Film crews and small production houses want shots that fly close past people, indoors and out, steered by a pilot who watches live video through goggles. Open propellers rule that out. A small maker of camera drones, who builds to order, needs a five-inch ducted quadcopter that arrives ready to fly. The customer adds only a battery and an action camera.

Flights last a few minutes in dry air, with full throttle in bursts of seconds. Knocks and hard landings are routine, so damaged parts must be replaceable with hand tools. This is a premium product: handling and repair come before price, but price still counts.

The maker assembles at the bench and buys from job shops for machining, sheet work, casting, moulding, printing, laminates and circuit boards, and from catalogue suppliers.

| Need | Target or limit |
|---|---|
| Volume | 400 a year |
| Propellers | 127 mm diameter |
| Thrust, full throttle | 14 N per rotor |
| Mass without battery and action camera | 600 g |
| Size without them, for the carrying case | 400 wide, 370 long, 125 mm high |
| Sideways push on a duct | 20 N, blades stay clear |
| Hard landing on one duct | 40 N, blades stay clear, nothing breaks |
| Battery | six-cell, 22.2 V, 220 g, XT60 plug |
| Action camera | 140 g, standard two-finger mount, M5 bolt |
| Pilot's camera | 21 mm wide, M2 side holes; tilts from level to 35° up |
| Flight boards | M3 holes on a 30.5 mm square |
| Spare motors | four M3 on a 16 mm circle |
| Air temperature | -10 to 40 °C |

The designer's answer:

**What the numbers ask for**

I estimate 653 g dry. With 220 g of battery and 140 g of camera, take-off mass is 1,013 g, or 9.9 N. Each rotor carries 2.5 N in a hover. Full thrust is 4 × 14 = 56 N, 5.6 times the weight, so the battery then presses on its seat with 12 N and the action camera with 7.7 N.

The 40 N landing governs the structure. It acts at the outer edge of a ring, 66 mm beyond the motor, and bends the arm all the way to the body.

**Four ducts round a narrow body**

| Choice | Taken | Alternative | Why it loses |
|---|---|---|---|
| Rotor spacing | 210 mm across, 165 mm along | 210 mm square | Motor to outer arm screw grows from 95 to 110 mm; (110/95)³ makes the arm about 1.55 times as soft |
| Ducts | four separate rings | one moulding with four rings | A tool for a 355 × 310 mm moulding, and one broken ring scraps all four |
| Blades | six | three of the same chord | Mean lift coefficient rises from about 0.7 to 1.4, near stall |
| Arms | carbon fibre laminate | phenolic, like the plates | The landing stress below is over twice what phenolic bears |

The rings are 145 mm across the lip. That leaves 20 mm between front and rear rings, and 65 mm between left and right for the body. Electronics sit between a bottom and a top plate, with the pilot's camera at the nose, the boards in the middle and the video unit behind. Battery and action camera ride on top.

**Arms that take the landing**

Each arm is 5 × 15.5 mm, with windows to save mass. The most stressed window leaves 5 mm of width, so its section modulus is 5 × 5²/6 = 20.8 mm³. The landing gives 40 N × 125 mm = 5.0 N m there, or 240 MPa, about half of the 500 MPa that I count on from carbon fibre laminate bent along its fibres. A landing on the ring's side also twists the arm, by 40 N × 66 mm = 2.6 N m; the stress from that has still to be worked out. One outline serves all four arms; two are turned over.

The roots are clamped between two 2.5 mm plates. Carbon fibre laminate would be stronger in the plates too, but there I take phenolic, which insulates under the boards. Aluminium arms would bend where carbon fibre snaps, but they would add 4 × 6.9 cm³ × (2.8 − 1.6) g/cm³ = 33 g to a craft that is over its mass already. The price is a dearer arm, and a clamp plate with a modest margin.

**Keeping the blades off the ring**

The duct's throat leaves 3 mm round the blade tips. The wall is 1.5 mm, stiffened by a hoop inside its foot. Three struts fork at 42 mm radius, so the ring is held at six places. They are 11.7 mm deep at the fork, because depth resists both the push and the landing. The hub sits under the arm, and the craft stands on it.

**Torque, from battery to blade**

I estimate that a propeller needs 0.2 N m at 21,000 rpm for 14 N. Wound for 1,200 rpm/V, the motor gives 8 mN m/A, so that takes 25 A, about 26 A with losses. The motor is rated 0.12 N m (15 A), enough for a hover, which needs roughly 0.2 × 2.5/14 = 0.04 N m. Full throttle is for seconds only.

The propeller sits directly on an outer-rotor motor: 12 slots, 14 magnets, a 25 × 7 mm stator. Two 684 bearings lie 11 mm apart in the base's tube. An O-ring takes up end play, and a washer and screw under the shaft hold the rotor down against thrust. Buying whole motors would be less work. Making the metal parts round a bought stator lets a bell with a bent shaft be replaced without a new stator and base.

**Cameras and antennas on soft parts**

The pilot's camera hangs between two polyurethane mounts pushed over the nose posts. Two screws a side clamp it; the rear pair runs in curved slots that end the tilt at 0 and 40°. The action camera's two fingers fit 3.2 mm gaps in a polyurethane fork, closed by an M5 bolt. At the tail, soft masts let the antennas fold in a crash.

**Materials and processes**

At 400 craft a year there are 1,600 ducts and 1,600 propellers, so I take moulds; whether they pay is still to be costed.

| Pieces | Material | Process | What it asks of the shape |
|---|---|---|---|
| Bottom, clamp and top plate | phenolic laminate | routed | rounded inside corners |
| Arms | carbon fibre laminate, outer fibres along the arm | routed, edges sealed | one flat outline, rounded inside corners |
| Long posts | 6061-T6 | turned, anodised | round, worked from both ends |
| Ducts | polycarbonate | moulded | 5° wall draft, cored forks |
| Propellers | polycarbonate | moulded, bore reamed | 0.4 mm trailing edge, so that it fills |
| Motor bases, bell caps | 7075-T6 | turned, milled, anodised | round seats, scallops and vents open along the axis |
| Flux rings | S355 steel | turned, nickel-plated | plain ring |
| Motor shafts | titanium grade 2 | turned, ground | steps along one axis |
| Camera fork and mounts, antenna holder | TPU | moulded | cored bores |
| Speed and flight controller | FR4 | etched, assembled | 30.5 mm hole square |
| Battery pad | rubber | cut from sheet | flat |

Bought parts include the stators, magnets, bearings, 30 mm short posts, limiters, video unit, pilot's camera, antennas, strap and fasteners. Metal limiters in the duct's hub carry the motor screws' clamping load past the plastic.

**Wires**

Three 20 AWG wires run along each arm under tape and a cable tie. Two 12 AWG leads run from the XT60 plug to the speed controller, with a 470 µF capacitor at their root. An eight-wire harness joins the boards. A six-wire one feeds the video unit 9 V, since it accepts no more than 17.6 V. The pilot's camera has one coaxial cable with slack for its tilt.

**Building and mending it**

The arms are clamped first. Each duct passes over an arm's end through the gap between two struts, and is lifted until the pilot on its hub enters the arm's hole. Four screws from below then hold duct and motor together, so the duct comes off with the same four, once the propeller is off. Boards, video unit, antenna holder and camera follow, then top plate, fork, pad and strap. Propellers go on next, and the battery plug last. With its two screws out and the stack screw eased, an arm slides off that screw.

**Check against the brief**

| Target | Verdict |
|---|---|
| 400 a year, premium price | not shown: moulds and parts have to be priced at this volume |
| Ready to fly | met: all but battery and action camera is fitted, control link included |
| 127 mm propellers | met, 3 mm tip gap |
| 14 N per rotor | missed for now: it takes about 105 A in all, and the flight controller allows no more than 60 A until the heating test has set the length of a burst; then to be tested |
| 600 g | missed: 653 g estimated, even with carbon fibre arms; will the buyer accept the 53 g over? |
| 400 × 370 × 125 mm | met: 355 × 324 × 109 mm, antennas included |
| 20 N push | to be tested; about 0.5 mm of gap estimated to remain, which must also cover the moulding tolerances |
| 40 N landing | to be tested: blade gap, clamp plate and arms |
| Battery | pad, strap and XT60 plug provided; plug overloaded in bursts, see below |
| Flights of a few minutes | not shown: a hover takes about 10 A, or 0.17 Ah a minute; the buyer has to name the battery's capacity |
| Action camera mount | fits: 3 mm prong, 3.2 mm gaps, M5; its hold on 140 g at full thrust is to be tested |
| Pilot's camera | met: 21 mm between the mounts, 2.2 mm holes for M2, tilt 0 to 40° |
| Board holes | met: 30.5 mm |
| Spare motors | met: 16 mm circle |
| Repair with hand tools | met for propellers, bells, ducts and arms; missed for a new stator, motor base or speed controller, which needs a soldering iron. Does the buyer count that as a hand tool? If not, the motor wires need plugs, whose place on the arms and added mass have to be worked out, and a spare speed controller must come with its leads and battery plug soldered on |
| -10 to 40 °C | to be tested; the bell's press fit keeps about 0.04 mm at -10 °C, less the ring bore's tolerance |

Weak spots, all still open:
- The clamp plate sees an estimated 60 MPa in the landing. It bears about 100 MPa briefly, but only 50 MPa as a lasting load. If repeated landings crack it, it must be thicker.
- An overloaded arm snaps, where aluminium would bend. Its breaking load has to be measured.
- Four motors at 26 A draw about 105 A in bursts through a 60 A plug, and there is no fuse. The flight controller reads the current and throttles back to 60 A before the plug overheats. That still flies: 45 A gives the rated torque, which lifts 4 × 14 × 0.12/0.2 = 34 N, over three times the weight. A heating test has to set how long a burst above 60 A may last, and until then none is allowed. A fuse that blew in flight would drop the craft on people.
- The motor's 0.15 mm air gap leaves little for run-out, whose tolerances have to be added up.
- Screw heads clear flat ground by only 2 mm under the body, and by 0.85 mm inside the hubs; the landing test must show that none strikes.

The model that follows has soldered motor wires, without plugs. I won't release it before the heating test has set the length of a burst and the current limit works, the ducts, arms and clamp plate have passed the push and landing tests, the other open points above are settled, and the buyer has accepted the mass still over 600 g and, unless the wires get plugs, the soldering.

design.py (build123d, millimetres) builds the pieces and their assembly, and ends with product, the parts list, where each made piece names the folder of its shop programs. Its other words: bodies: what moves as one, the first standing still; joins: how the copies of a body hold; joints: a tree, each at 0 in the pose drawn; holds_by: the pair that keeps a setting, or hand, or load; flexible: thin and springy; stops: copies that meet at the end of a range; cables: drawn only; order: each copy with the way it comes from, and how far; show: about six seconds of the product at work; comes_out: pulls right out; in_place: wound, tied or threaded where it sits; carries: the load of its use; yearly: how many are made in a year; spec: the ratings, loads, sizes and flows of such a product; drives: what moves each axis; tools: tool points with their payload; balances: it walks, flies, swims or balances; tolerances: datums, sizes and fits that matter, by piece. Part 1 of 2:

FILE: design.py
"""Five-inch ducted FPV filming quadcopter: nose toward -y, standing on the hubs of its four ducts."""
from functools import cache
from math import cos, hypot, radians, sin, sqrt, tan

from build123d import *


# ---- Layout
MOTOR_X, MOTOR_Y = 105, 82.5
ARM_ANGLE = 35  # from the x axis
BOTTOM_T, ARM_T, CLAMP_T, TOP_T = 2.5, 5, 2.5, 2
Z_BOTTOM = 4
Z_ARM = Z_BOTTOM + BOTTOM_T
Z_MOTOR = Z_ARM + ARM_T
Z_DECK = Z_MOTOR + CLAMP_T
SHORT_POST, POST_D, SHORT_POST_D = 30, 5.5, 5  # the short one is a stock standoff
Z_TOP = Z_DECK + SHORT_POST
Z_ROOF = Z_TOP + TOP_T
LONG_POST = Z_TOP - Z_ARM
POST_THREAD, POST_DRILL, POST_CHAMFER = 9, 19, 0.3  # drilled from both ends, the holes meet
NOSE_POST, FRONT_POST, TAIL_POST = (13.3, -96.5), (15.4, -44.5), (13, 100)
REAR_POST = (15.4, 28)  # shares its screw with the rear arm
ARM_SCREW = (27, 28)
STACK = 30.5  # standard M3 pattern of flight stacks
M3_CLEAR, M3_TAP, DRIVER_HOLE, PRESS_NUT_HOLE, WASHER_T = 3.2, 2.5, 4, 4.2, 0.5

# ---- Plates: half outlines as (x, y, corner radius), from nose to tail
BOTTOM_EDGE = [(18, -101.5, 5), (19, -54, 20), (32.5, -34, 6), (32.5, -20, 6), (26, -8, 10), (26, 8, 10), (32.5, 20, 6), (32.5, 34, 5), (26, 40, 6), (26, 72, 8), (19, 82, 10), (18, 105.5, 5)]
BOTTOM_WINDOWS = [[(0, 58.5, 2), (-14, 40.5, 2), (14, 40.5, 2)], [(0, 66.5, 2), (13, 83, 2), (-13, 83, 2)], [(6, 62.5, 2), (21, 47.5, 2), (21, 77.5, 2)], [(-6, 62.5, 2), (-21, 77.5, 2), (-21, 47.5, 2)]]
CLAMP_EDGE = [(20.5, -49.5, 4.5), (32.5, -34, 6), (32.5, -20, 6), (27.5, -8, 10), (27.5, 8, 10), (32.5, 20, 6), (32.5, 33.5, 5)]
WINDOW_R = 4
AIR_WINDOWS = [(-22, 18, 16), (0, 18, 13), (22, 18, 14)]  # (y, width, length) under the stack
END_WINDOWS, DECK_WINDOW = [(-59, 17, 42), (94, 17, 14)], (-40, 18, 9)  # under the camera and the antennas, and in the clamp plate
TOP_WINDOWS = [(-62, 20, 22), (8.5, 26, 23), (35, 20, 21), (61.5, 22, 23)]  # under the fork and the pad
TOP_EDGE = [(18, -101.5, 4.5), (20.5, -46, 20), (20, 44, 2), (17, 46, 2), (17, 51, 2), (20, 53, 2), (20, 60, 2), (17, 62, 2), (17, 67, 2), (20, 69, 2), (20, 94, 12), (17.5, 105.5, 4.5)]
LENS_NOTCH_W, LENS_NOTCH_Y = 17, -79
TAIL_NOTCH_W, TAIL_NOTCH_Y = 12, 92
EAR_R = 3
ARM_W, ARM_PAD_D, ARM_NECK_R = 15.5, 30, 12
ARM_ROOT = [(21, 33.5, 6), (9.5, 33.5, 4), (9.5, 9.5, 0), (22, 9.5, 4), (32.5, 22, 10)]  # in the frame's x and y
ARM_SHAFT_HOLE, ARM_SLOT_W = 7, 3.6
ARM_WINDOWS = [(15, 38, 11), (40.5, 62, 10.5), (64.5, 87, 9.2)]  # (from, to, width) under the wires, to save mass
PAD_WINDOW_AT, PAD_WINDOW_D = 9.7, 6.6
ROOT_WINDOW_AT, ROOT_WINDOW_W, ROOT_WINDOW_D = [(14, 21.9), (22.3, 20.3)], 4.6, 8.5  # a keyhole between the screws
MOTOR_HOLES = 16  # the 16 x 16 standard of 5-inch motors: four M3 on a 16 mm circle

# ---- Duct
DUCT_WALL, DUCT_DRAFT = 1.5, 5
DUCT_FOOT_R, DUCT_FOOT_Z = 65, 17.5  # leaves 3 round the blades' tips
BAND_T, BAND_H, BAND_RAMP = 1.5, 2.5, 2.5  # a hoop inside the foot keeps the ring round
FLARE_Z, FLARE_R, FLARE_ANGLE = 35.5, 16, 45
HUB_R, HUB_WALL, HUB_FLOOR = 16.8, 1.6, 3.5
PILOT_D, PILOT_H, PILOT_BORE = ARM_SHAFT_HOLE - 0.2, 1.2, 4  # centres the duct in the arm
LIMITER_D, LIMITER_FLANGE_D, LIMITER_FLANGE_T, LIMITER_PRESS = 5, 8, 0.5, 0.04  # metal sleeves take the screws' load off the plastic
STRUTS, STRUT_TO_ARM = 3, 30
STRUT_W, BRANCH_W, STRUT_EDGE_R, FORK_R, FORK_ANGLE, STRUT_BLEND, GUSSET_R, ROOT_R = 4.6, 3.6, 1.2, 42, 21, 3.5, 4.5, 18
STRUT_UNDER = [(20, 0), (68, 22.5)]  # (radius, z): it leaves the floor level and curves up
STRUT_OVER = [(20.5, 6.3), (44, 16.5), (68, 26)]
RIB_R, RIB_W = 12.3, 11  # each strut runs on inside the hub
CORE_R, CORE_D, CORE_Z = 42.6, 3.4, 12.5  # a pin from below cores the lump where a strut forks
MOULD_DRAFT = 0.7

# ---- Propeller
PROP_D, BLADES = 127, 6
PROP_HUB_D, PROP_HUB_H, PROP_BORE = 14, 8, 5.03  # reamed, to centre on the shaft's plain shank
PROP_CORE_D, PROP_CORE_R, PROP_CORE_H = 1.6, 4.75, 4.6  # cored from below
# radius, leading edge, trailing edge, their heights, thickness beside the land: the root flares into the hub, and the sections lie on the line of their pull
BLADE_ROWS = [(5.5, 2.7, -3.7, 5.6, 1.8, 4.2), (9, 2.5, -3.2, 5.8, 1.4, 3.1), (14, 3.1, -3.7, 6.1, 1.1, 2.3), (20, 4.1, -4.6, 6.4, 0.9, 1.7), (29, 5.9, -5.6, 6.7, 0.8, 1.3),
              (38, 6.9, -6.5, 6.6, 0.9, 1.15), (47, 6.4, -8, 6.3, 1.2, 1.1), (56, 3.9, -10.2, 5.7, 1.7, 1.1), (65, -0.8, -12.9, 5, 2.2, 1.1)]
BLADE_TRIM = [(0, -10), (50, -10), (66, -14), (66, -1.8), (40, 13), (0, 13)]
CAMBER, TIP_R = 0.04, 3
NOSE, FULL, LAND = 0.15, 0.5, 0.4  # the aerofoil stays full to a land at its trailing edge, so that it fills

# ---- Motor 2507, 12 slots and 14 poles; heights from the underside of its base
BASE_D, BASE_T, SCALLOP_R, SCALLOP_AT, LUG_R = 26, 3.5, 8, 15, 1.5
SHOULDER_D, TUBE_D, TUBE_TOP, STEP_BORE = 12.2, 11, 16.5, 8.1
BEARING_BORE, BEARING_D, BEARING_W, INNER_RING_D, OUTER_RING_BORE = 4, 9, 4, 5.6, 6  # 684
BALLS, BALL_D, BALL_PITCH, SHIELD_D, SHIELD_SINK = 7, 1.5, 6.5, 8.1, 0.25
BEARING_Z = (1.5, TUBE_TOP - BEARING_W)
STATOR_D, STATOR_H, STATOR_Z, SLOTS = 25, 7, 6.5, 12
YOKE_D, TOOTH_W, SHOE_T, SLOT_GAP, COIL_RISE = 14.4, 1.9, 0.8, 1.3, 1.8
POLES, AIR_GAP, MAGNET_W, GLUE = 14, 0.15, 4, 0.02
BELL_D, RING_Z, RING_H = 30, 5.5, 10
RING_WALL, SPIGOT_WALL = 1.1, 0.8  # the ring carries the magnets' flux below the knee of its steel
RING_BORE = BELL_D - 2 * RING_WALL
SPIGOT_Z, SPIGOT_BORE, ROOF_EDGE_Z, ROOF_Z, ROOF_D = STATOR_Z + STATOR_H, RING_BORE - 2 * SPIGOT_WALL, 17.7, 18.5, 12
COMB_H, COMB_PLAY = 1.5, 0.06  # teeth under the spigot space the magnets and key them to the cap
RIM_Z, CROWN, SEAT_D, SEAT_FOOT_Z, SEAT_Z = 17.5, (13.8, 18.8), 13.5, 20.5, 22
VENTS, VENT_R, VENT_ANGLE, VENT_CORNER = 3, (7.3, 12.8), 60, 1.4
GRIP_CUTS, GRIP_DEPTH = 6, 0.3  # V grooves across the propeller's seat
CAP_BORE, PRESS, LEAD_IN = 5.5, 0.03, 0.3
SPIGOT_D, BEARING_SEAT = RING_BORE + 0.07, BEARING_D - 0.01  # press fits
JOURNAL_D = BEARING_BORE - 0.01  # slides through the inner rings by hand
SHAFT_FOOT, SHAFT_TOP, THREAD_Z, STUD_D = BEARING_Z[0], 38, 28, 5
CORD_D, SQUEEZE = 1, 0.25  # an O-ring under the shaft's collar takes up the end play and preloads the bearings
COLLAR_D, COLLAR_Z = 7.5, TUBE_TOP + CORD_D - SQUEEZE
HOLLOW_D, HOLLOW_H = 2.5, 19
KEEPER_THREAD, KEEPER_DRILL = 5.5, 7
NUT_FLANGE_D, NUT_H = 13, 7.5

# ---- Stack
BOARD_T, BOARD_HOLE, BOARD_R = 1.6, 4, 2.5
GROMMET_D, GROMMET_LIP = 6.5, 2.5
GROMMET_H = BOARD_T + 2 * GROMMET_LIP
Z_STACK = Z_DECK + 1.5  # on the press nuts
Z_ESC = Z_STACK + GROMMET_LIP
Z_FC = Z_ESC + GROMMET_H
ESC_X, ESC_Y, TAB_X, TAB_Y = 22, 23, -34, (-11.6, 11.5)
FC_SIDE = 39
PHASE_X, PHASE_Y = (2, 6, 10), 21  # motor pads
LEAD_PADS = {"+": (-30.5, -8.2), "-": (-30.5, -0.2)}
LEAD_HOLE, LEAD_D = 3, 4.6  # 12 AWG
CAP_AT, CAP_D, CAP_H, CAP_LEAN, CAP_PITCH, CAP_LEG, CAP_HOLE, CAP_LIFT = (-30.5, 7.2), 10, 16, 22, 5, 0.6, 0.8, 2.2
SOCKET_D, SOCKET_H, PLUG_OUT = 4.2, 2.9, 2  # JST SH, 1 mm pitch
ESC_SOCKET_X, FC_SOCKET_X, FC_SOCKET_Y, HARNESS_Y = 21.5, 19, 19, -5.9
PLUG_AT, PLUG_TURN = (-156, 59, 49.8), -19
XT60_W, XT60_H, XT60_L, XT60_PITCH, COVER_L = 15.6, 8.2, 16, 7.2, 13  # XT60
XT60_RIM, TONGUE_D = 1.3, 5

# ---- Video unit, camera and antennas
VIDEO_W, VIDEO_L, VIDEO_H, VIDEO_Y = 48, 49, 17.5, 62.5
VIDEO_STEP, FIN_W = 3, 8  # its finned front stands proud of its corners
VIDEO_SCREWS, VIDEO_THREAD, SPACER_D, SPACER_H = 25.5, 5.5, 4, 5  # the standard M2 square of video units
Z_VIDEO = Z_ARM + SPACER_H
VIDEO_PORT_Z, CAMERA_PORT_X, COAX_PORT_X, COAX_PORT_Z = 11, 8.5, 19.5, 14
CAMERA_AT, CAMERA_TILT = (0, -79, 24.5), 20
CAMERA_W, CAMERA_H, CAMERA_BACK, CAMERA_FRONT, CAMERA_NOSE = 21, 20, 12, 6, 12
LENS_D, LENS_NECK_D, LENS_TIP = 16.5, 14, 19
TILT_RANGE, TILT_SCREW = 40, 5.5  # a second screw behind the pivot runs in a curved slot
SLEEVE_D, MOUNT_H, TAB_T, TAB_R, M2_CLEAR, M2_WASHER_T = 9, 21.5, 4.5, 8.5, 2.2, 0.3
SLEEVE_BORE = POST_D - 0.15  # the soft sleeves are pushed over the posts by hand, and hold by their grip
FORK_T, FORK_PIVOT, PRONG_R = 3.5, (-67, 15), 8
PRONG_T, PRONG_GAP, CHEEK_T = 3, 3.2, 3.5  # standard action camera fingers, M5 bolt
CHEEK_X = PRONG_T / 2 + PRONG_GAP + CHEEK_T
FORK_EDGE = [(18.5, -102, 5), (21, -39, 5.2), (10.5, -39, 4), (7, -47, 4)]
BOSS_D, BOSS_L = 14, 3
FORK_RIB_T, FORK_RIB_L = 2.5, 18
NUT_X, NUT_POCKET, NUT_POCKET_L = CHEEK_X - 1.5, 7.8, 6  # grips the 8 mm flats of the nut when the bolt is out
HOLDER_Z, HOLDER_H, BRIDGE_H, BRIDGE_T = 27, 17, 12.5, 7.5
ANTENNAS = [((0, 97.8, 40.5), 26, 73), ((0, 101, 37), 81, 68)]  # foot, lean to the rear, length
MAST_D, MAST_BORE, CUP_D, CUP_FLARE = 9.6, 3.9, 18.5, 22
ANTENNA_D, ANTENNA_CAP, ANTENNA_OUT, STEM_D, STEM_L = 15, 17, 9, 4.5, 26  # the mast squeezes the stem's rubber jacket
CUP_BORE, CUP_LEDGE = ANTENNA_D + 0.4, 1.2
SLIT_W, SLITS = 1.8, [(-90, -6), (90, 4)]  # side, and start from the foot: the cable is laid in, as its plug passes no bore

# ---- Battery pad, strap and wire dressing
PAD_T, PAD_W, PAD_Y, PAD_HOLLOW = 2, 39, (-16, 87), 10
PAD_SLOTS, PAD_SLOT_W = (48.5, 64.5), 4.5
STRAP_W, STRAP_T, STRAP_Y = 25, 1.5, 1
BUCKLE_X, BUCKLE_Z, BUCKLE_WIRE = (32, 53), 26, 1.6
# middle line of the webbing as (x, z): from the buckle under the top plate, over it, through the buckle and back on itself
STRAP_PATH = [(31.2, 27.5), (22.5, 43.25), (-22.5, 43.25), (-22.5, 53), (0, 58.5), (21, 53), (51, 16.5), (72, 27), (42, 52), (0, 61), (-25, 55)]
STRAP_BENDS = [5, 3, 7, 45, 25, 11, 9, 45, 55]
WIRE_D, WRAP_T, WRAP_AT, TIE_AT = 1.7, 0.4, (25, 55), 76  # 20 AWG; places along the arm from the motor

LOW = (Align.CENTER, Align.CENTER, Align.MIN)
HIGH = (Align.CENTER, Align.CENTER, Align.MAX)


def polar(r, angle):
    return r * cos(radians(angle)), r * sin(radians(angle))


def both(*places):
    """Each place and its twin on the other side of the body."""
    return [(side * x, y) for x, y in places for side in (1, -1)]


def four(*places):
    return [(x, side * y) for x, y in both(*places) for side in (1, -1)]


def motor_holes(turn=0):
    return [polar(MOTOR_HOLES / 2, turn + 45 + 90 * k) for k in range(4)]


def whole(half):
    return half + [(-x, y, r) for x, y, r in reversed(half)]


def rounded(corners):
    """A face from corners (x, y, radius)."""
    with BuildSketch(mode=Mode.PRIVATE) as face:
        with BuildLine():
            Polyline([corner[:2] for corner in corners], close=True)
        make_face()
        for x, y, r in corners:
            if r:
                fillet(face.vertices().sort_by_distance((x, y, 0))[0], r)
    return face.sketch


def turned(profile):
    """A solid of revolution about z from (radius, z) corners."""
    with BuildPart(mode=Mode.PRIVATE) as part:
        with BuildSketch(Plane.XZ):
            with BuildLine():
                Polyline(profile, close=True)
            make_face()
        revolve(axis=Axis.Z)
    return part.part


def notched(outline, notches):
    """The outline less round-ended notches (width, y of the root, y of the edge) on the centre line."""
    with BuildSketch(mode=Mode.PRIVATE) as face:
        add(outline)
        for width, root, edge in notches:
            with Locations((0, edge)):
                SlotOverall(2 * abs(edge - root), width, rotation=90, mode=Mode.SUBTRACT)
            fillet([face.vertices().sort_by_distance((x, y, 0))[0] for x, y in both((width / 2, edge))], EAR_R)
    return face.sketch


# ---------------------------------------------------------------- Frame
STACK_HOLES = four((STACK / 2, STACK / 2))
ARM_HOLES = four(ARM_SCREW, REAR_POST)
VIDEO_HOLES = four((VIDEO_SCREWS / 2, VIDEO_SCREWS / 2))
PRESS_NUTS = STACK_HOLES + four(ARM_SCREW) + both((REAR_POST[0], -REAR_POST[1]))


def windows(row):
    with BuildSketch(mode=Mode.PRIVATE) as faces:
        for y, width, length in row:
            with Locations((0, y)):
                RectangleRounded(width, length, WINDOW_R)
    return faces.sketch


def make_bottom_plate():
    with BuildPart() as plate:
        with BuildSketch():
            add(rounded(whole(BOTTOM_EDGE)))
            add(windows(END_WINDOWS + AIR_WINDOWS), mode=Mode.SUBTRACT)
            for window in BOTTOM_WINDOWS:
                add(rounded(window), mode=Mode.SUBTRACT)
        extrude(amount=BOTTOM_T)
        with Locations(*STACK_HOLES, *ARM_HOLES, *both(NOSE_POST, TAIL_POST)):
            Hole(M3_CLEAR / 2)
        with Locations(*both(FRONT_POST)):
            Hole(DRIVER_HOLE / 2)  # lets a 2 mm hexagon driver reach the front posts' screws
        with Locations(*[(x, VIDEO_Y + y) for x, y in VIDEO_HOLES]):
            Hole(M2_CLEAR / 2)
    return plate.part


def make_clamp_plate():
    with BuildPart() as plate:
        with BuildSketch():
            add(rounded(whole(CLAMP_EDGE)))
            add(windows([DECK_WINDOW, *AIR_WINDOWS]), mode=Mode.SUBTRACT)
        extrude(amount=CLAMP_T)
        with Locations(*PRESS_NUTS):
            Hole(PRESS_NUT_HOLE / 2)
        with Locations(*both(FRONT_POST, REAR_POST)):
            Hole(M3_CLEAR / 2)
    return plate.part


def make_top_plate():
    with BuildPart() as plate:
        with BuildSketch():
            add(notched(rounded(whole(TOP_EDGE)), [(LENS_NOTCH_W, LENS_NOTCH_Y, TOP_EDGE[0][1]), (TAIL_NOTCH_W, TAIL_NOTCH_Y, TOP_EDGE[-1][1])]))
            add(windows(TOP_WINDOWS), mode=Mode.SUBTRACT)
        extrude(amount=TOP_T)
        with Locations(*both(NOSE_POST, FRONT_POST, REAR_POST, TAIL_POST)):
            Hole(M3_CLEAR / 2)
    return plate.part


def on_arm(x, y):
    """A place of the frame's rear left quarter, seen from its motor with the arm running along +x."""
    place = Vector(x - MOTOR_X, y - MOTOR_Y).rotate(Axis.Z, 180 - ARM_ANGLE)
    return place.X, place.Y


def root_window():
    tail, head = (Vector(on_arm(*place)) for place in ROOT_WINDOW_AT)
    with BuildSketch(mode=Mode.PRIVATE) as keyhole:
        SlotCenterPoint((tail + head) / 2, head, ROOT_WINDOW_W)
        with Locations(head):
            Circle(ROOT_WINDOW_D / 2)
        fillet(keyhole.vertices().sort_by_distance((tail + head) / 2)[:2], WINDOW_R - 1)
    return keyhole.sketch


def make_arm():
    """One outline serves all four: two are turned over. With its two screws out, an arm slides off the stack screw."""
    root = [(*on_arm(x, y), r) for x, y, r in ARM_ROOT]
    root[0], root[-1] = (root[0][0], -ARM_W / 2, root[0][2]), (root[-1][0], ARM_W / 2, root[-1][2])
    with BuildPart() as arm:
        with BuildSketch() as outline:
            add(rounded([(0, -ARM_W / 2, 0), *root, (0, ARM_W / 2, 0)]))
            Circle(ARM_PAD_D / 2)
            fillet(outline.vertices().filter_by(lambda v: 0 < v.X < ARM_PAD_D / 2), ARM_NECK_R)
            stack = Vector(on_arm(*STACK_HOLES[0]))
            with Locations(stack + (ARM_W / 2, 0)):
                SlotCenterToCenter(ARM_W, ARM_SLOT_W, mode=Mode.SUBTRACT)
            fillet(outline.vertices().filter_by(lambda v: v.X > stack.X + 1 and abs(abs(v.Y - stack.Y) - ARM_SLOT_W / 2) < 0.01), 1)
            for start, end, width in ARM_WINDOWS:
                with Locations(((start + end) / 2, 0)):
                    RectangleRounded(end - start, width, WINDOW_R - 1, mode=Mode.SUBTRACT)
            add(root_window(), mode=Mode.SUBTRACT)
        extrude(amount=ARM_T)
        Hole(ARM_SHAFT_HOLE / 2)
        with PolarLocations(PAD_WINDOW_AT, 4):
            Hole(PAD_WINDOW_D / 2)
        with Locations(*motor_holes(), on_arm(*ARM_SCREW), on_arm(*REAR_POST)):
            Hole(M3_CLEAR / 2)
    return arm.part


def drilled(d, deep, tap_d=0, tap_deep=0):
    """The room of a blind hole from z = 0 upward, with the drill's point and its thread."""
    mouth = [(tap_d / 2, 0), (tap_d / 2, tap_deep), (d / 2, tap_deep)] if tap_d else [(d / 2, 0)]
    return turned([(0, 0), *mouth, (d / 2, deep), (0, deep + d / 2 / tan(radians(59)))])


def post(d, length):
    with BuildPart() as part:
        Cylinder(d / 2, length, align=LOW)
        chamfer(part.edges().filter_by(GeomType.CIRCLE), POST_CHAMFER)
        with Locations(Pos(0, 0, 0), Pos(0, 0, length) * Rot(X=180)):
            add(drilled(M3_TAP, POST_DRILL, 3, POST_THREAD), mode=Mode.SUBTRACT)
    return part.part


def make_long_post():
    return post(POST_D, LONG_POST)


def make_short_post():
    return post(SHORT_POST_D, SHORT_POST)


# ---------------------------------------------------------------- Duct and propellers
def duct_line(depth):
    """Foot, start, middle and end of the flare, on the line that runs so deep in the duct's wall."""
    throat = DUCT_FOOT_R + (FLARE_Z - DUCT_FOOT_Z) * tan(radians(DUCT_DRAFT))
    centre = Vector(throat, FLARE_Z) + Vector(polar(FLARE_R, -DUCT_DRAFT))
    flare = [centre + Vector(polar(FLARE_R - depth, 180 - a)) for a in (DUCT_DRAFT, FLARE_ANGLE / 2, FLARE_ANGLE)]
    return [Vector(DUCT_FOOT_R + depth / cos(radians(DUCT_DRAFT)), DUCT_FOOT_Z), *flare]


@cache
def strut_plan():
    """A stem that forks into two branches, whose ends spread to blend into the ring."""
    spread = DUCT_FOOT_R + 0.6
    way = Vector(polar(spread, FORK_ANGLE)) - (FORK_R, 0)
    aside = Vector(-way.Y, way.X).normalized() * BRANCH_W / 2
    heel, crotch = Vector(FORK_R, 0) + aside + way * (STRUT_W / 2 - aside.Y) / way.Y, Vector(FORK_R, 0) - aside + way * aside.Y / way.Y
    half = [(HUB_R / 2, STRUT_W / 2), heel, heel + way * 1.15, crotch + way * 1.05]
    with BuildSketch(mode=Mode.PRIVATE) as plan:
        Polygon(*[(x, -y) for x, y, *_ in half], crotch, *reversed(half), align=None)
        for side in (1, -1):
            with Locations(Rot(Z=side * FORK_ANGLE) * Pos(spread, 0)):
                Rectangle(2 * STRUT_W, 46, align=(Align.MIN, Align.CENTER))
        fillet(plan.vertices().sort_by_distance(crotch)[0], STRUT_BLEND)
        fillet(plan.vertices().filter_by(lambda v: abs(v.X - heel.X) < 0.01), 3 * STRUT_BLEND)
        fillet(plan.vertices().filter_by(lambda v: abs(hypot(v.X, v.Y) - spread) < 0.5), GUSSET_R)
    return plan.sketch


def strut():
    """It flares out of the hub, passes under the arm, climbs with a rounded back, and ends in the middle of the ring's wall."""
    middle, hub = duct_line(DUCT_WALL / 2), HUB_R - HUB_WALL / 2
    with BuildPart(mode=Mode.PRIVATE) as part:
        with BuildSketch() as plan:
            add(strut_plan())
            with Locations(Rot(Z=180)):
                Circle(HUB_R - HUB_WALL / 4)
            fillet(plan.vertices().filter_by(lambda v: 0 < v.X < HUB_R), ROOT_R)
        extrude(amount=FLARE_Z, taper=MOULD_DRAFT)
        with BuildSketch(Plane.XZ.rotated((0, 0, -90))):
            with BuildLine():
                TangentArc(*STRUT_UNDER, tangent=(1, 0))
                ThreePointArc(*STRUT_OVER)
                Polyline(STRUT_UNDER[0], (RIB_R, 0), (RIB_R, STRUT_OVER[0][1]), STRUT_OVER[0])
                Line(STRUT_UNDER[-1], STRUT_OVER[-1])
            make_face()
        revolve(axis=Axis.Z, revolution_arc=180, mode=Mode.INTERSECT)
        back = part.faces().filter_by(GeomType.PLANE, reverse=True).sort_by(SortBy.AREA)[-2:].sort_by(Axis.Z)[-1]
        fillet(back.edges().filter_by(lambda e: STRUT_OVER[0][0] + 0.01 < hypot((e @ 0.5).X, (e @ 0.5).Y) < STRUT_OVER[-1][0] - 0.1), STRUT_EDGE_R)
        add(turned([(hub, 0), (middle[0].X, 0), (middle[0].X, middle[0].Y), (middle[1].X, middle[1].Y), (hub, middle[1].Y)]), mode=Mode.INTERSECT)
    return part.part


def strut_core():
    return turned([(0, 0), (CORE_D / 2, 0), (CORE_D / 2 - CORE_Z * tan(radians(2 * MOULD_DRAFT)), CORE_Z), (0, CORE_Z)])


@cache
def make_duct():
    inner, outer = duct_line(0), duct_line(DUCT_WALL)
    up = (inner[1] - inner[0]).normalized()
    band = [inner[0] + up * (BAND_H + BAND_RAMP), inner[0] + up * BAND_H - (BAND_T, 0), inner[0] - (BAND_T, 0)]
    lean, floor = Z_ARM * tan(radians(2 * MOULD_DRAFT)), Z_ARM - HUB_FLOOR
    with BuildPart() as duct:
        with BuildSketch(Plane.XZ):
            with BuildLine():
                Polyline(inner[1], *band, outer[0], outer[1])
                flare = ThreePointArc(*inner[1:])
                ThreePointArc(*outer[1:])
                TangentArc(inner[3], outer[3], tangent=flare % 1)
            make_face()
        revolve(axis=Axis.Z)
        with BuildSketch(Plane.XZ):  # the hub is a shallow cup, open below; the craft stands on its rim
            add(rounded([(PILOT_BORE / 2, Z_ARM + PILOT_H, 0), (PILOT_BORE / 2, floor, 0), (HUB_R - HUB_WALL - lean, floor, 1), (HUB_R - HUB_WALL, 0, 0), (HUB_R, 0, 0), (HUB_R - lean, Z_ARM, 0),
                         (PILOT_D / 2, Z_ARM, 0), (PILOT_D / 2, Z_ARM + PILOT_H, 0.4)]))
        revolve(axis=Axis.Z)
        with BuildSketch(Plane.XY.offset(floor)):
            with PolarLocations(RIB_R, STRUTS):
                Rectangle(HUB_R - RIB_R, RIB_W, align=(Align.MIN, Align.CENTER))
            Circle(HUB_R - HUB_WALL / 2, mode=Mode.INTERSECT)
        extrude(amount=0.5 - floor, taper=2 * MOULD_DRAFT)
        one = strut()
        add([one.rotate(Axis.Z, 360 * k / STRUTS, transform=True) for k in range(STRUTS)])
        with PolarLocations(CORE_R, STRUTS):
            add(strut_core(), mode=Mode.SUBTRACT)
        with Locations(*motor_holes(STRUT_TO_ARM)):
            Cylinder((LIMITER_D - LIMITER_PRESS) / 2, Z_ARM, align=LOW, mode=Mode.SUBTRACT)
    return duct.part


def make_limiter():
    """The origin is on the face that the screw's head bears on."""
    bore, r, top = M3_CLEAR / 2, LIMITER_D / 2, LIMITER_FLANGE_T + HUB_FLOOR
    with BuildPart() as limiter:
        add(turned([(bore, 0), (LIMITER_FLANGE_D / 2, 0), (LIMITER_FLANGE_D / 2, LIMITER_FLANGE_T), (r, LIMITER_FLANGE_T), (r, top - LEAD_IN), (r - LEAD_IN, top), (bore, top)]))
    return limiter.part


def camber_point(row, u, hand):
    """On a blade's middle line: u is 1 at the leading edge and -1 at the trailing edge."""
    r, lead, trail, high, low, _ = row
    return Vector(r, hand * (lead + trail + u * (lead - trail)) / 2, (high + low + u * (high - low)) / 2 + CAMBER * (lead - trail) * (1 - u * u))


def blade(hand):
    sections = []
    for row in BLADE_ROWS:
        around = [(*polar(1, a), sin(radians(a / 2))) for a in range(-180, 181, 30)]
        points = [camber_point(row, u, hand) + Vector(0, 0, row[5] / 2 * v * (1 + NOSE * u + FULL * u * u) + LAND / 2 * w) for u, v, w in around]
        sections.append(Wire([Edge.make_spline(points, parameters=list(range(len(points)))), Edge.make_line(points[-1], points[0])]))
    with BuildSketch(mode=Mode.PRIVATE) as plan:  # the tip follows the duct, with round corners
        Polygon(*[(x, hand * y) for x, y in BLADE_TRIM[::hand]], align=None)
        Circle(PROP_D / 2, mode=Mode.INTERSECT)
        fillet(plan.vertices().filter_by(lambda v: v.X > PROP_D / 2 - 3 and abs(v.Y) > 0.1), TIP_R)
    return Solid.make_loft(sections) & Solid.extrude(plan.face(), (0, 0, 2 * PROP_HUB_H))


@cache
def propeller(hand):
    """hand is 1 for a propeller that turns anticlockwise seen from above, -1 for its mirror image."""
    one, lean = blade(hand), PROP_HUB_H * tan(radians(MOULD_DRAFT))
    with BuildPart() as prop:
        Cone(PROP_HUB_D / 2, PROP_HUB_D / 2 - lean, PROP_HUB_H, align=LOW)
        with PolarLocations(0, BLADES):
            add(one)
        Hole(PROP_BORE / 2)
        with PolarLocations(PROP_CORE_R, BLADES, 180 / BLADES):
            Cone(PROP_CORE_D / 2, PROP_CORE_D / 2 - PROP_CORE_H * tan(radians(MOULD_DRAFT)), PROP_CORE_H, align=LOW, mode=Mode.SUBTRACT)
    return prop.part


def make_propeller_ccw():
    return propeller(1)


def make_propeller_cw():
    return propeller(-1)


# ---------------------------------------------------------------- Motor
def base_outline():
    with BuildSketch(mode=Mode.PRIVATE) as foot:
        Circle(BASE_D / 2)
        with PolarLocations(SCALLOP_AT, 4):
            Circle(SCALLOP_R, mode=Mode.SUBTRACT)  # air, and the way out for the wires
        fillet(foot.vertices().filter_by(lambda v: hypot(v.X, v.Y) > BASE_D / 2 - 0.1), LUG_R)
    return foot.sketch


def make_motor_base():
    seat, step, low, high = BEARING_SEAT / 2, STEP_BORE / 2, BEARING_Z[0] + BEARING_W, BEARING_Z[1]
    with BuildPart() as base:
        extrude(base_outline(), BASE_T)
        Cylinder(SHOULDER_D / 2, STATOR_Z, align=LOW)
        Cylinder(TUBE_D / 2, TUBE_TOP, align=LOW)
        chamfer(base.edges().sort_by(Axis.Z)[-1], LEAD_IN)
        add(turned([(0, 0), (seat + LEAD_IN, 0), (seat, LEAD_IN), (seat, low), (step, low), (step, high), (seat, high), (seat, TUBE_TOP - LEAD_IN), (seat + LEAD_IN, TUBE_TOP), (0, TUBE_TOP)]), mode=Mode.SUBTRACT)
        with Locations(*motor_holes()):
            Hole(3 / 2)
    return base.part


def make_stator_core():
    with BuildPart() as core:
        with BuildSketch(Plane.XY.offset(STATOR_Z)):
            Circle(STATOR_D / 2)
            Circle(STATOR_D / 2 - SHOE_T, mode=Mode.SUBTRACT)
            with PolarLocations(STATOR_D / 2, SLOTS, 180 / SLOTS):
                Rectangle(4 * SHOE_T, SLOT_GAP, mode=Mode.SUBTRACT)
            with PolarLocations(0, SLOTS):
                Rectangle(STATOR_D / 2 - SHOE_T / 2, TOOTH_W, align=(Align.MIN, Align.CENTER))
            Circle(YOKE_D / 2)
        extrude(amount=STATOR_H)
        with Locations(Pos(0, 0, STATOR_Z) * Rot(X=180)):
            CounterSinkHole(TUBE_D / 2 + GLUE, TUBE_D / 2 + LEAD_IN, counter_sink_angle=90)
    return core.part


def make_stator_winding():
    inside, outside = YOKE_D / 2 + 0.2, STATOR_D / 2 - SHOE_T - 0.3
    with BuildPart(mode=Mode.PRIVATE) as coil:
        for r in (inside, outside):
            with BuildSketch(Plane.YZ.offset(r)):
                with Locations((0, STATOR_Z + STATOR_H / 2)):
                    RectangleRounded(2 * r * tan(radians(180 / SLOTS)) - 0.5, STATOR_H + 2 * COIL_RISE, 1.5)
        loft()
        with Locations((0, 0, STATOR_Z)):
            Box(STATOR_D, TOOTH_W, STATOR_H, align=LOW, mode=Mode.SUBTRACT)
    with BuildPart() as winding:
        with PolarLocations(0, SLOTS):
            add(coil.part)
        add(turned([(inside + 0.5, STATOR_Z - 1.4), (inside + 1.5, STATOR_Z - 1.4), (inside + 1.5, STATOR_Z - 0.5), (inside + 0.5, STATOR_Z - 0.5)]))  # the links between the coils
    return winding.part


def vent():
    with BuildSketch(mode=Mode.PRIVATE) as window:
        Polygon((0, 0), polar(BELL_D, -VENT_ANGLE / 2), polar(BELL_D, VENT_ANGLE / 2), align=None)
        Circle(VENT_R[1], mode=Mode.INTERSECT)
        Circle(VENT_R[0], mode=Mode.SUBTRACT)
        fillet(window.vertices().filter_by(lambda v: abs(v.Y) > 1), VENT_CORNER)
    return window.sketch


def make_bell_cap():
    """Each finished bell is balanced to G2.5 with epoxy putty inside its spigot"""
    bore, spigot, joint, foot = CAP_BORE / 2, SPIGOT_D / 2, RING_Z + RING_H, SPIGOT_Z - COMB_H
    with BuildPart() as cap:
        add(turned([(bore, SEAT_Z), (bore, ROOF_Z + LEAD_IN), (bore + LEAD_IN, ROOF_Z), (ROOF_D / 2, ROOF_Z), (SPIGOT_BORE / 2, ROOF_EDGE_Z), (SPIGOT_BORE / 2, foot), (spigot - LEAD_IN, foot), (spigot, foot + LEAD_IN),
                    (spigot, joint), (BELL_D / 2, joint), (BELL_D / 2, RIM_Z), CROWN, (SEAT_D / 2, SEAT_FOOT_Z), (SEAT_D / 2, SEAT_Z)]))
        with BuildSketch(Plane.XY.offset(foot)):
            with PolarLocations(spigot, POLES):
                Rectangle(4, MAGNET_W + COMB_PLAY)
        extrude(amount=COMB_H, mode=Mode.SUBTRACT)
        with BuildSketch():
            with PolarLocations(0, VENTS):
                add(vent())
        extrude(amount=SEAT_Z, mode=Mode.SUBTRACT)
        with Locations(*[Pos(0, 0, SEAT_Z) * Rot(Z=180 * k / GRIP_CUTS) for k in range(GRIP_CUTS)]):
            Box(SEAT_D + 1, GRIP_DEPTH * sqrt(2), GRIP_DEPTH * sqrt(2), rotation=(45, 0, 0), mode=Mode.SUBTRACT)
    return cap.part


def make_flux_ring():
    with BuildPart() as ring:
        with Locations((0, 0, RING_Z)):
            Cylinder(BELL_D / 2, RING_H, align=LOW)
        Hole(RING_BORE / 2)
        chamfer(ring.edges().filter_by(GeomType.CIRCLE).group_by(Axis.Z)[-1].sort_by(SortBy.RADIUS)[0], LEAD_IN)
    return ring.part


def make_magnet():
    with BuildPart() as magnet:
        with BuildSketch(Plane.XY.offset(STATOR_Z)):
            Circle(RING_BORE / 2 - GLUE)
            Circle(STATOR_D / 2 + AIR_GAP, mode=Mode.SUBTRACT)
            Rectangle(BELL_D, MAGNET_W, align=(Align.MIN, Align.CENTER), mode=Mode.INTERSECT)
        extrude(amount=STATOR_H)
    return magnet.part


def make_motor_shaft():
    journal, seat, stud = JOURNAL_D / 2, (CAP_BORE + PRESS) / 2, STUD_D / 2
    with BuildPart() as shaft:
        add(turned([(0, SHAFT_FOOT), (journal - LEAD_IN, SHAFT_FOOT), (journal, SHAFT_FOOT + LEAD_IN), (journal, COLLAR_Z), (COLLAR_D / 2, COLLAR_Z), (COLLAR_D / 2, ROOF_Z),
                    (seat, ROOF_Z), (seat, SEAT_Z - 2 * LEAD_IN), (stud, SEAT_Z - LEAD_IN / 2), (stud, SHAFT_TOP - 0.5), (stud - 0.5, SHAFT_TOP), (0, SHAFT_TOP)]))
        with Locations((0, 0, SHAFT_FOOT)):
            add(drilled(1.6, KEEPER_DRILL, 2, KEEPER_THREAD), mode=Mode.SUBTRACT)
        with Locations(Pos(0, 0, SHAFT_TOP) * Rot(X=180)):
            add(drilled(HOLLOW_D, HOLLOW_H), mode=Mode.SUBTRACT)
    return shaft.part


def ring(bore, d, h, edge=0):
    with BuildPart() as part:
        Cylinder(d / 2, h, align=LOW)
        if edge:
            chamfer(part.edges().filter_by(GeomType.CIRCLE), edge)
        Hole(bore / 2)
    return part.part


def make_preload_ring():
    with BuildPart() as part:
        Torus((BEARING_BORE + CORD_D) / 2, CORD_D / 2)
    return part.part


def make_inner_ring():
    with BuildPart() as part:
        add(ring(BEARING_BORE, INNER_RING_D, BEARING_W))
        chamfer(part.edges().filter_by(GeomType.CIRCLE).group_by(SortBy.RADIUS)[0], 0.15)
        with Locations((0, 0, BEARING_W / 2)):
            Torus(BALL_PITCH / 2, BALL_D / 2 + 0.01, mode=Mode.SUBTRACT)
    return part.part


def make_outer_ring():
    """It carries the two shields, and the balls, which run in the inner ring's groove."""
    with BuildPart() as part:
        add(ring(OUTER_RING_BORE, BEARING_D, BEARING_W, 0.15))
        with Locations((0, 0, 0), (0, 0, BEARING_W)):
            Cylinder(SHIELD_D / 2, 2 * SHIELD_SINK, mode=Mode.SUBTRACT)
        with Locations((0, 0, BEARING_W / 2)):
            with PolarLocations(BALL_PITCH / 2, BALLS):
                Sphere(BALL_D / 2)
    return part.part


# ---------------------------------------------------------------- Boards
def make_speed_controller():
    with BuildPart() as board:
        with BuildSketch():
            add(rounded([(ESC_X, -ESC_Y, BOARD_R), (ESC_X, ESC_Y, BOARD_R), (-ESC_X, ESC_Y, BOARD_R), (-ESC_X, TAB_Y[1], 1), (TAB_X, TAB_Y[1], 1), (TAB_X, TAB_Y[0], 1), (-ESC_X, TAB_Y[0], 1), (-ESC_X, -ESC_Y, BOARD_R)]))
        extrude(amount=BOARD_T)
        with Locations(*STACK_HOLES):
            Hole(BOARD_HOLE / 2)
        with Locations(*LEAD_PADS.values()):
            Hole(LEAD_HOLE / 2)
        with Locations(CAP_AT):
            with GridLocations(0, CAP_PITCH, 1, 2):
                Hole(CAP_HOLE / 2)
    return board.part


def make_flight_controller():
    with BuildPart() as board:
        with BuildSketch():
            RectangleRounded(FC_SIDE, FC_SIDE, BOARD_R)
        extrude(amount=BOARD_T)
        with Locations(*STACK_HOLES):
            Hole(BOARD_HOLE / 2)
    return board.part


def make_grommet():
    with BuildPart() as grommet:
        Cylinder(GROMMET_D / 2, GROMMET_H, align=LOW)
        fillet(grommet.edges().filter_by(GeomType.CIRCLE), 0.6)
        with Locations((0, 0, GROMMET_LIP)):
            Cylinder(GROMMET_D, BOARD_T, align=LOW, mode=Mode.SUBTRACT)
            Cylinder(BOARD_HOLE / 2, BOARD_T, align=LOW)
        Hole(3.1 / 2)
    return grommet.part


def plug_nose(ways, grip=0):
    """What goes into a JST SH socket whose mouth is at x = 0 and looks along +x; the rib keys it."""
    with BuildPart(mode=Mode.PRIVATE) as nose:
        with Locations((0, 0, SOCKET_H / 2)):
            Box(3, ways + 0.8 + grip, 1.8 + grip, align=(Align.MAX, Align.CENTER, Align.CENTER))
        with Locations((0, 0, SOCKET_H / 2 + 0.9)):
            Box(3, 1, 0.2, align=(Align.MAX, Align.CENTER, Align.MIN))
    return nose.part


def make_socket(ways):
    with BuildPart() as socket:
        Box(SOCKET_D, ways + 2, SOCKET_H, align=(Align.MAX, Align.CENTER, Align.MIN))
        add(plug_nose(ways), mode=Mode.SUBTRACT)
    return socket.part


def make_plug(ways):
    with BuildPart() as plug:
        with Locations((0, 0, SOCKET_H / 2)):
            Box(PLUG_OUT, ways + 2, 2.4, align=(Align.MIN, Align.CENTER, Align.CENTER))
        add(plug_nose(ways, PRESS))
    return plug.part


CAN = Plane((0, 0, CAP_LIFT), x_dir=(0, 1, 0), z_dir=(-sin(radians(CAP_LEAN)), 0, cos(radians(CAP_LEAN))))


def make_capacitor():
    r = CAP_D / 2
    with BuildPart() as capacitor:
        with Locations(CAN):
            add(turned([(0, 0), (r - 0.4, 0), (r, 0.4), (r, 1.6), (r - 0.4, 2.2), (r, 2.8), (r, CAP_H - 0.5), (r - 0.5, CAP_H), (r - 0.8, CAP_H), (r - 0.8, CAP_H - 0.3), (0, CAP_H - 0.3)]))
        with Locations(CAN.offset(CAP_H - 0.3)):
            for turn in (45, 135):
                Box(CAP_D - 2, 0.4, 0.4, rotation=(0, 0, turn), mode=Mode.SUBTRACT)  # the vent's score
        with Locations((0, 0, -BOARD_T - 0.5)):
            with GridLocations(0, CAP_PITCH, 1, 2):
                Cylinder(CAP_LEG / 2, BOARD_T + CAP_LIFT + 1, align=LOW)
    return capacitor.part


# in the can's frame: height along it, and where the red and the black lead pass
SHRINK_ROWS = [(3.5, (-14.4, 2.6), (-8, 2.6)), (12, (-11.4, 7.6), (-6.4, 7.4))]


def make_shrink_sleeve():
    with BuildPart() as sleeve:
        for more, mode in ((0.3, Mode.ADD), (0, Mode.SUBTRACT)):
            for height, red, _ in SHRINK_ROWS:
                big, small, far = CAP_D / 2 + more, LEAD_D / 2 + 1.2 + more, hypot(*red)
                sine = (big - small) / far
                side = Vector(sine, sqrt(1 - sine ** 2))
                a, b = side * big, Vector(far, 0) + side * small
                with BuildSketch(CAN.offset(height) * Plane((0, 0, 0), (*red, 0), (0, 0, 1)).location):
                    with BuildLine():
                        ThreePointArc(a, (-big, 0), (a.X, -a.Y))
                        Line((a.X, -a.Y), (b.X, -b.Y))
                        ThreePointArc((b.X, -b.Y), (far + small, 0), b)
                        Line(b, a)
                    make_face()
            loft(ruled=True, mode=mode)
    return sleeve.part


def xt60_outline(more=0):
    """Two corners are cut off, so that it mates one way only."""
    w, h = XT60_W / 2 + more, XT60_H / 2 + more
    return rounded([(-w, -h, 0.5), (w - 2.6, -h, 0.5), (w, 2.6 - h, 0.5), (w, h - 2.6, 0.5), (w - 2.6, h, 0.5), (-w, h, 0.5)])


def make_battery_plug():
    with BuildPart() as plug:
        with BuildSketch(Plane.YZ):
            add(xt60_outline())
        extrude(amount=-XT60_L)
        with BuildSketch(Plane.YZ):
            add(xt60_outline(0.35))
        extrude(amount=-XT60_RIM)
        with BuildSketch(Plane.YZ.offset(-XT60_L)):
            add(xt60_outline(-0.9))
            with GridLocations(XT60_PITCH, 0, 2, 1):
                Circle(3.5 / 2, mode=Mode.SUBTRACT)  # the pins
        extrude(amount=8, mode=Mode.SUBTRACT)
        Cylinder(TONGUE_D / 2, 2 * XT60_H, mode=Mode.SUBTRACT)  # takes the cover's tongue
    return plug.part


def make_plug_cover():
    with BuildPart() as cover:
        for x, more in ((0, 0), (0.6 * COVER_L, -0.7), (COVER_L, -0.4)):
            with BuildSketch(Plane.YZ.offset(x)):
                add(xt60_outline(more))
        loft()
        with BuildSketch(Plane.YZ):
            with GridLocations(XT60_PITCH, 0, 2, 1):
                Circle(LEAD_D / 2 + 0.2)
        extrude(amount=COVER_L, mode=Mode.SUBTRACT)
        with BuildSketch():
            Circle(TONGUE_D / 2)
            split(bisect_by=Plane.YZ, keep=Keep.BOTTOM)
        extrude(amount=XT60_H / 2, both=True)
    return cover.part


# ---------------------------------------------------------------- Video unit, camera and antennas
VIDEO_PORT = Pos(0, -VIDEO_L / 2, VIDEO_PORT_Z) * Rot(Z=-90)
CAMERA_PORT = Pos(CAMERA_PORT_X, 0) * VIDEO_PORT
CAMERA_HOLES = [Pos(side * CAMERA_W / 2, y, 0) * Rot(Y=90 * side) for y in (0, TILT_SCREW) for side in (1, -1)]
COAX_PORTS = [Pos(x, VIDEO_L / 2, COAX_PORT_Z) * Rot(X=-90) for x in (COAX_PORT_X, -COAX_PORT_X)]


def make_video_unit():
    x, y = VIDEO_W / 2, VIDEO_L / 2
    with BuildPart() as unit:
        with BuildSketch():
            add(rounded(whole([(x - VIDEO_STEP, -y, 1.5), (x - VIDEO_STEP, VIDEO_STEP - y, 0), (x, VIDEO_STEP - y, 1.5), (x, y, 3)])))
        extrude(amount=VIDEO_H)
        chamfer(unit.edges().group_by(Axis.Z)[-1] + unit.edges().group_by(Axis.Z)[0], 0.8)
        with Locations((0, 0, VIDEO_H)):
            with GridLocations(4, 0, 10, 1):
                Box(1.8, VIDEO_L, 2, mode=Mode.SUBTRACT)  # cooling ribs
        with Locations(*both((x - VIDEO_STEP - FIN_W / 2, -y))):
            with Locations(*[(0, 0, VIDEO_H / 2 + 2.6 * k) for k in range(-2, 3)]):
                Box(FIN_W, 2 * VIDEO_STEP - 1, 1.3, mode=Mode.SUBTRACT)  # fins in the front face
        with Locations((-x, 15, 5)):
            Box(6, 11, 2, mode=Mode.SUBTRACT)  # memory card slot
        with Locations((-x, 0, VIDEO_H - 5), (x, 0, VIDEO_H - 5)):
            Box(0.8, 38, 0.8, mode=Mode.SUBTRACT)  # seam of the lid
        for port, ways in ((VIDEO_PORT, 6), (CAMERA_PORT, 4)):
            with Locations(port):
                add(plug_nose(ways), mode=Mode.SUBTRACT)
        with Locations(*VIDEO_HOLES):
            Cylinder(2 / 2, VIDEO_THREAD, align=LOW, mode=Mode.SUBTRACT)
        with Locations(*COAX_PORTS):
            Cylinder(2.4 / 2, 3, align=HIGH, mode=Mode.SUBTRACT)  # MMCX
    return unit.part


def make_coax_plug():
    with BuildPart() as plug:
        Cylinder(2.4 / 2, 3, align=HIGH)
        Box(4, 4, 4.5, align=LOW)
        chamfer(plug.edges().group_by(Axis.Z)[-1], 0.5)
        with Locations((2, 0, 2.5)):
            Cylinder(1.3, 6, rotation=(0, 90, 0))  # the cable leaves at a right angle
    return plug.part


def make_spacer():
    return ring(M2_CLEAR, SPACER_D, SPACER_H)


def make_camera_case():
    """The lens looks along -y; the origin is on the tilt axis."""
    with BuildPart() as case:
        with BuildSketch(Plane.XZ.offset(-CAMERA_BACK)):
            RectangleRounded(CAMERA_W, CAMERA_H, 4)
        extrude(amount=CAMERA_BACK + CAMERA_FRONT)
        chamfer(case.edges().group_by(Axis.Y)[-1], 1)
        with Locations(Plane.XZ.offset(CAMERA_FRONT)):
            Cone(CAMERA_H / 2 - 0.3, LENS_NECK_D / 2 + 0.5, CAMERA_NOSE - CAMERA_FRONT, align=LOW)
        with Locations(*CAMERA_HOLES):
            Hole(2 / 2, 4.5)
    return case.part


def make_camera_lens():
    with BuildPart() as lens:
        with BuildSketch():
            with BuildLine():
                Polyline((0, -CAMERA_NOSE), (LENS_NECK_D / 2, -CAMERA_NOSE), (LENS_NECK_D / 2, 4.5 - LENS_TIP), (LENS_D / 2, 3.5 - LENS_TIP), (LENS_D / 2, 0.5 - LENS_TIP), (LENS_D / 2 - 0.5, -LENS_TIP), (4.6, -LENS_TIP), (3.6, 1.2 - LENS_TIP))
                TangentArc((0, 0.3 - LENS_TIP), (3.6, 1.2 - LENS_TIP), tangent=(1, 0))  # the glass
                Line((0, 0.3 - LENS_TIP), (0, -CAMERA_NOSE))
            make_face()
        revolve(axis=Axis.Y)
    return lens.part

def make_left_camera_mount():
    """The origin is on the bottom plate, on the axis of the nose post."""
    pivot = (CAMERA_AT[1] - NOSE_POST[1], CAMERA_AT[2] - Z_ARM)
    inside = Plane.YZ.offset(CAMERA_W / 2 - NOSE_POST[0])
    with BuildPart() as mount:
        with BuildSketch():
            r = SLEEVE_D / 2
            add(rounded([(-r, r, 4.2), (-r, -r, 4.2), (r - 1, -r, 1.5), (r, r, 4)]))
        extrude(amount=MOUNT_H)
        with BuildSketch(inside):
            Polygon((0, 0), (9, 0), (pivot[0] + 5, pivot[1] - 6), pivot, (pivot[0], MOUNT_H), (0, MOUNT_H), align=None)
            with Locations(pivot):
                Circle(TAB_R)
        extrude(amount=TAB_T)
        Hole(SLEEVE_BORE / 2)
        with BuildLine(mode=Mode.PRIVATE) as swing:
            CenterArc(pivot, TILT_SCREW, 1 - TILT_RANGE, TILT_RANGE - 2)
        with BuildSketch(inside):
            SlotArc(swing.edge(), M2_CLEAR)
            with Locations(pivot):
                Circle(M2_CLEAR / 2)
        extrude(amount=TAB_T, mode=Mode.SUBTRACT)
    return mount.part


def make_right_camera_mount():
    with BuildPart() as mount:
        add(mirror(make_left_camera_mount(), Plane.YZ, mode=Mode.PRIVATE))
    return mount.part


def make_camera_fork():
    y, z = FORK_PIVOT
    with BuildPart() as fork:
        with BuildSketch():
            add(notched(rounded(whole(FORK_EDGE)), [(LENS_NOTCH_W, LENS_NOTCH_Y, FORK_EDGE[0][1])]))
        extrude(amount=FORK_T)
        with BuildSketch(Plane.YZ):
            with BuildLine():
                front, back = (Vector(FORK_PIVOT) + Vector(polar(PRONG_R, a)) for a in (165, 25))
                ThreePointArc(front, (y, z + PRONG_R), back)
                Polyline(back, (y + 14, FORK_T), (y - 11.5, FORK_T), front)
            make_face()
        extrude(amount=CHEEK_X, both=True)
        for height, width, length in ((FORK_T, 2 * CHEEK_X + 15, 24), (z - PRONG_R - 1, 2 * CHEEK_X, 15)):  # buttresses, which end where the cheeks begin to flex
            with BuildSketch(Plane.XY.offset(height)):
                with Locations((0, y + 1)):
                    Rectangle(width, length)
        loft()
        for x in (CHEEK_X, -CHEEK_X - FORK_RIB_T):  # each cheek runs forward as a rib beside the notch
            with BuildSketch(Plane.YZ.offset(x)):
                Polygon((y - FORK_RIB_L, FORK_T), (y - 2, FORK_T), (y - 2, z - 1), align=None)
            extrude(amount=FORK_RIB_T)
        with Locations(Plane((-CHEEK_X - BOSS_L, y, z), z_dir=(1, 0, 0))):
            Cylinder(BOSS_D / 2, CHEEK_X + BOSS_L + NUT_X + NUT_POCKET_L, align=LOW)
            chamfer(fork.edges(Select.LAST).sort_by(Axis.X)[-1], 1)
            Cylinder(5.4 / 2, 4 * CHEEK_X, align=LOW, mode=Mode.SUBTRACT)
            Cylinder(10 / 2, BOSS_L, align=LOW, mode=Mode.SUBTRACT)
        with Locations((0, y, z - PRONG_R - 1)):
            with GridLocations(PRONG_T + PRONG_GAP, 0, 2, 1):
                Box(PRONG_GAP, 4 * PRONG_R, 3 * PRONG_R, align=LOW, mode=Mode.SUBTRACT)
        with BuildSketch(Plane.YZ.offset(NUT_X)):
            with Locations(FORK_PIVOT):
                RegularPolygon(NUT_POCKET / 2, 6, major_radius=False)
        extrude(amount=NUT_POCKET_L, mode=Mode.SUBTRACT)
        chamfer(fork.faces().filter_by(lambda f: abs(f.center().X - NUT_X - NUT_POCKET_L) < 0.01)[0].inner_wires()[0].edges(), LEAD_IN)
        with Locations(*both(NOSE_POST, FRONT_POST)):
            Hole(3.4 / 2)
    return fork.part


def mast_tip(foot, lean, length):
    return Pos(foot) * Rot(X=-lean) * Pos(0, 0, length)


def mast_bore(n, beyond=0):
    """The cup and the bore of the n-th mast, up to so far beyond its rim."""
    cup, bore, rim, floor, end = CUP_BORE / 2, MAST_BORE / 2, beyond - ANTENNA_OUT, -ANTENNA_CAP, SLITS[n][1] - ANTENNAS[n][2]
    return mast_tip(*ANTENNAS[n]) * turned([(0, rim), (cup, rim), (cup, floor), (cup - CUP_LEDGE, floor), (cup - CUP_LEDGE, floor - 3), (bore, floor - CUP_FLARE + 4), (bore, end), (0, end)])


def mast_slit(n):
    (side, start), length = SLITS[n], ANTENNAS[n][2]
    with BuildPart(mode=Mode.PRIVATE) as slit:
        with Locations(mast_tip(*ANTENNAS[n]) * Rot(Z=side) * Pos(0, 0, -ANTENNA_OUT)):
            Box(CUP_D / 2 + 0.5, SLIT_W, length - start - ANTENNA_OUT, align=(Align.MIN, Align.CENTER, Align.MAX))
    return slit.part


def make_antenna_holder():
    """Two sleeves on the tail posts, a bridge between them, and for each antenna a slit mast that flares into a cup. The masts fold in a crash, and spring back."""
    rim, floor = -ANTENNA_OUT, -ANTENNA_CAP
    with BuildPart() as holder:
        with BuildSketch(Plane.XY.offset(HOLDER_Z)):
            with Locations(*both(TAIL_POST)):
                Circle(SLEEVE_D / 2)
        extrude(amount=HOLDER_H)
        with Locations((0, TAIL_POST[1] - SLEEVE_D / 2, HOLDER_Z + HOLDER_H)):
            Box(2 * TAIL_POST[0], BRIDGE_T, BRIDGE_H, align=(Align.CENTER, Align.MIN, Align.MAX))
        for foot, lean, length in ANTENNAS:
            with BuildSketch(Plane(mast_tip(foot, lean, length) * Rot(X=90))):
                with BuildLine():
                    Polyline((MAST_D / 2, floor - CUP_FLARE), (MAST_D / 2, -length), (0, -length), (0, rim), (CUP_D / 2, rim), (CUP_D / 2, floor + 1))
                    Spline((CUP_D / 2, floor + 1), (MAST_D / 2, floor - CUP_FLARE), tangents=((0, -1), (0, -1)))
                make_face()
            revolve(axis=Axis(mast_tip(foot, lean, length)))
        for n in range(len(ANTENNAS)):
            add([mast_bore(n), mast_slit(n)], mode=Mode.SUBTRACT)
        with Locations(*both(TAIL_POST)):
            Cylinder(SLEEVE_BORE / 2, Z_TOP, align=LOW, mode=Mode.SUBTRACT)
    return holder.part


def make_antenna_cap():
    """The origin is at its tip."""
    with BuildPart() as cap:
        Cylinder(ANTENNA_D / 2, ANTENNA_CAP, align=HIGH)
        fillet(cap.edges().sort_by(Axis.Z)[-1], 2)
    return cap.part


def make_antenna_stem():
    with BuildPart() as stem:
        with Locations((0, 0, -ANTENNA_CAP)):
            Cylinder(STEM_D / 2, STEM_L, align=HIGH)
        chamfer(stem.edges().sort_by(Axis.Z)[0], 0.8)
    return stem.part


# ---------------------------------------------------------------- Pad, strap and wire dressing
def make_battery_pad():
    front, rear = PAD_Y
    with BuildPart() as pad:
        with BuildSketch() as outline:
            with BuildLine():
                half, horn = PAD_W / 2, PAD_W / 2 - 3
                for y, way in ((front, 1), (rear, -1)):
                    ThreePointArc((-horn, y), (0, y + way * PAD_HOLLOW), (horn, y))
                for side in (1, -1):
                    Polyline((side * horn, front), (side * half, front), (side * half, rear), (side * horn, rear))
            make_face()
            for side in (1, -1):
                with Locations(*[(side * half, y + 1) for y in PAD_SLOTS]):
                    SlotOverall(17, PAD_SLOT_W, rotation=side * 20, mode=Mode.SUBTRACT)
                with Locations((side * half, REAR_POST[1])):
                    SlotCenterToCenter(2 * (half - REAR_POST[0]), 7.5, mode=Mode.SUBTRACT)  # clears a screw's head
            fillet(outline.vertices().filter_by(lambda v: abs(v.X) > horn - 0.1), 1.2)
        extrude(amount=PAD_T)
    return pad.part


def make_strap():
    with BuildPart() as strap:
        with BuildSketch(Plane.XZ):
            with BuildLine():
                FilletPolyline(STRAP_PATH, radius=STRAP_BENDS)
                offset(amount=STRAP_T / 2)
            make_face()
            with Locations((BUCKLE_X[0], BUCKLE_Z)):  # the eye that is sewn round the buckle
                Circle(BUCKLE_WIRE / 2 + STRAP_T)
                Circle(BUCKLE_WIRE / 2, mode=Mode.SUBTRACT)
        extrude(amount=STRAP_W / 2, both=True)
        tip = STRAP_PATH[-1][0] + 0.5
        with BuildSketch(Plane.XY.offset(Z_ROOF)):  # rounds the free end
            with Locations((tip, 0)):
                Rectangle(STRAP_W - 2, 2 * STRAP_W)
            with Locations((tip + STRAP_W, 0)):
                RectangleRounded(2 * STRAP_W, STRAP_W + 0.2, STRAP_W / 2 - 1.5, mode=Mode.SUBTRACT)
        trim = extrude(amount=20, mode=Mode.PRIVATE)
        add(split(trim, Plane((-19, 0, 55.2), z_dir=(-0.24, 0, 1)), mode=Mode.PRIVATE), mode=Mode.SUBTRACT)
    return strap.part


def make_buckle():
    with BuildPart() as buckle:
        with BuildSketch(mode=Mode.PRIVATE) as frame:
            RectangleRounded(BUCKLE_X[1] - BUCKLE_X[0], STRAP_W + 5, 2.4)
        with BuildSketch(Plane.YZ):
            with Locations((STRAP_W / 2 + 2.5, 0)):
                Circle(BUCKLE_WIRE / 2)
        sweep(path=frame.wire())
    return buckle.part


def bundle(more):
    """The outline of an arm with its three wires on top."""
    w, wires = ARM_W / 2 + more, 1.5 * WIRE_D + 0.4 + more / 2
    return rounded([(-w, -more, more), (w, -more, more), (w, ARM_T + more, more), (wires, ARM_T + WIRE_D + 0.2 + more, 1), (-wires, ARM_T + WIRE_D + 0.2 + more, 1), (-w, ARM_T + more, more)])


def make_wire_wrap():
    with BuildPart() as wrap:
        with BuildSketch(Plane.YZ):
            add(bundle(WRAP_T))
            add(bundle(0), mode=Mode.SUBTRACT)
        extrude(amount=WRAP_AT[1] - WRAP_AT[0])
    return wrap.part


def make_cable_tie():
    with BuildPart() as tie:
        with BuildSketch(Plane.YZ):
            add(bundle(1))
            add(bundle(0), mode=Mode.SUBTRACT)
        extrude(amount=2.5 / 2, both=True)
        with Locations((0, ARM_W / 2, ARM_T / 2)):
            Box(4.7, 3.6, 5, align=(Align.CENTER, Align.MIN, Align.CENTER))
    return tie.part


# ---------------------------------------------------------------- Standard parts
def shank(d, length):
    tip = 0.12 * d
    return [(0, -length), (d / 2 - tip, -length), (d / 2, tip - length), (d / 2, 0)]
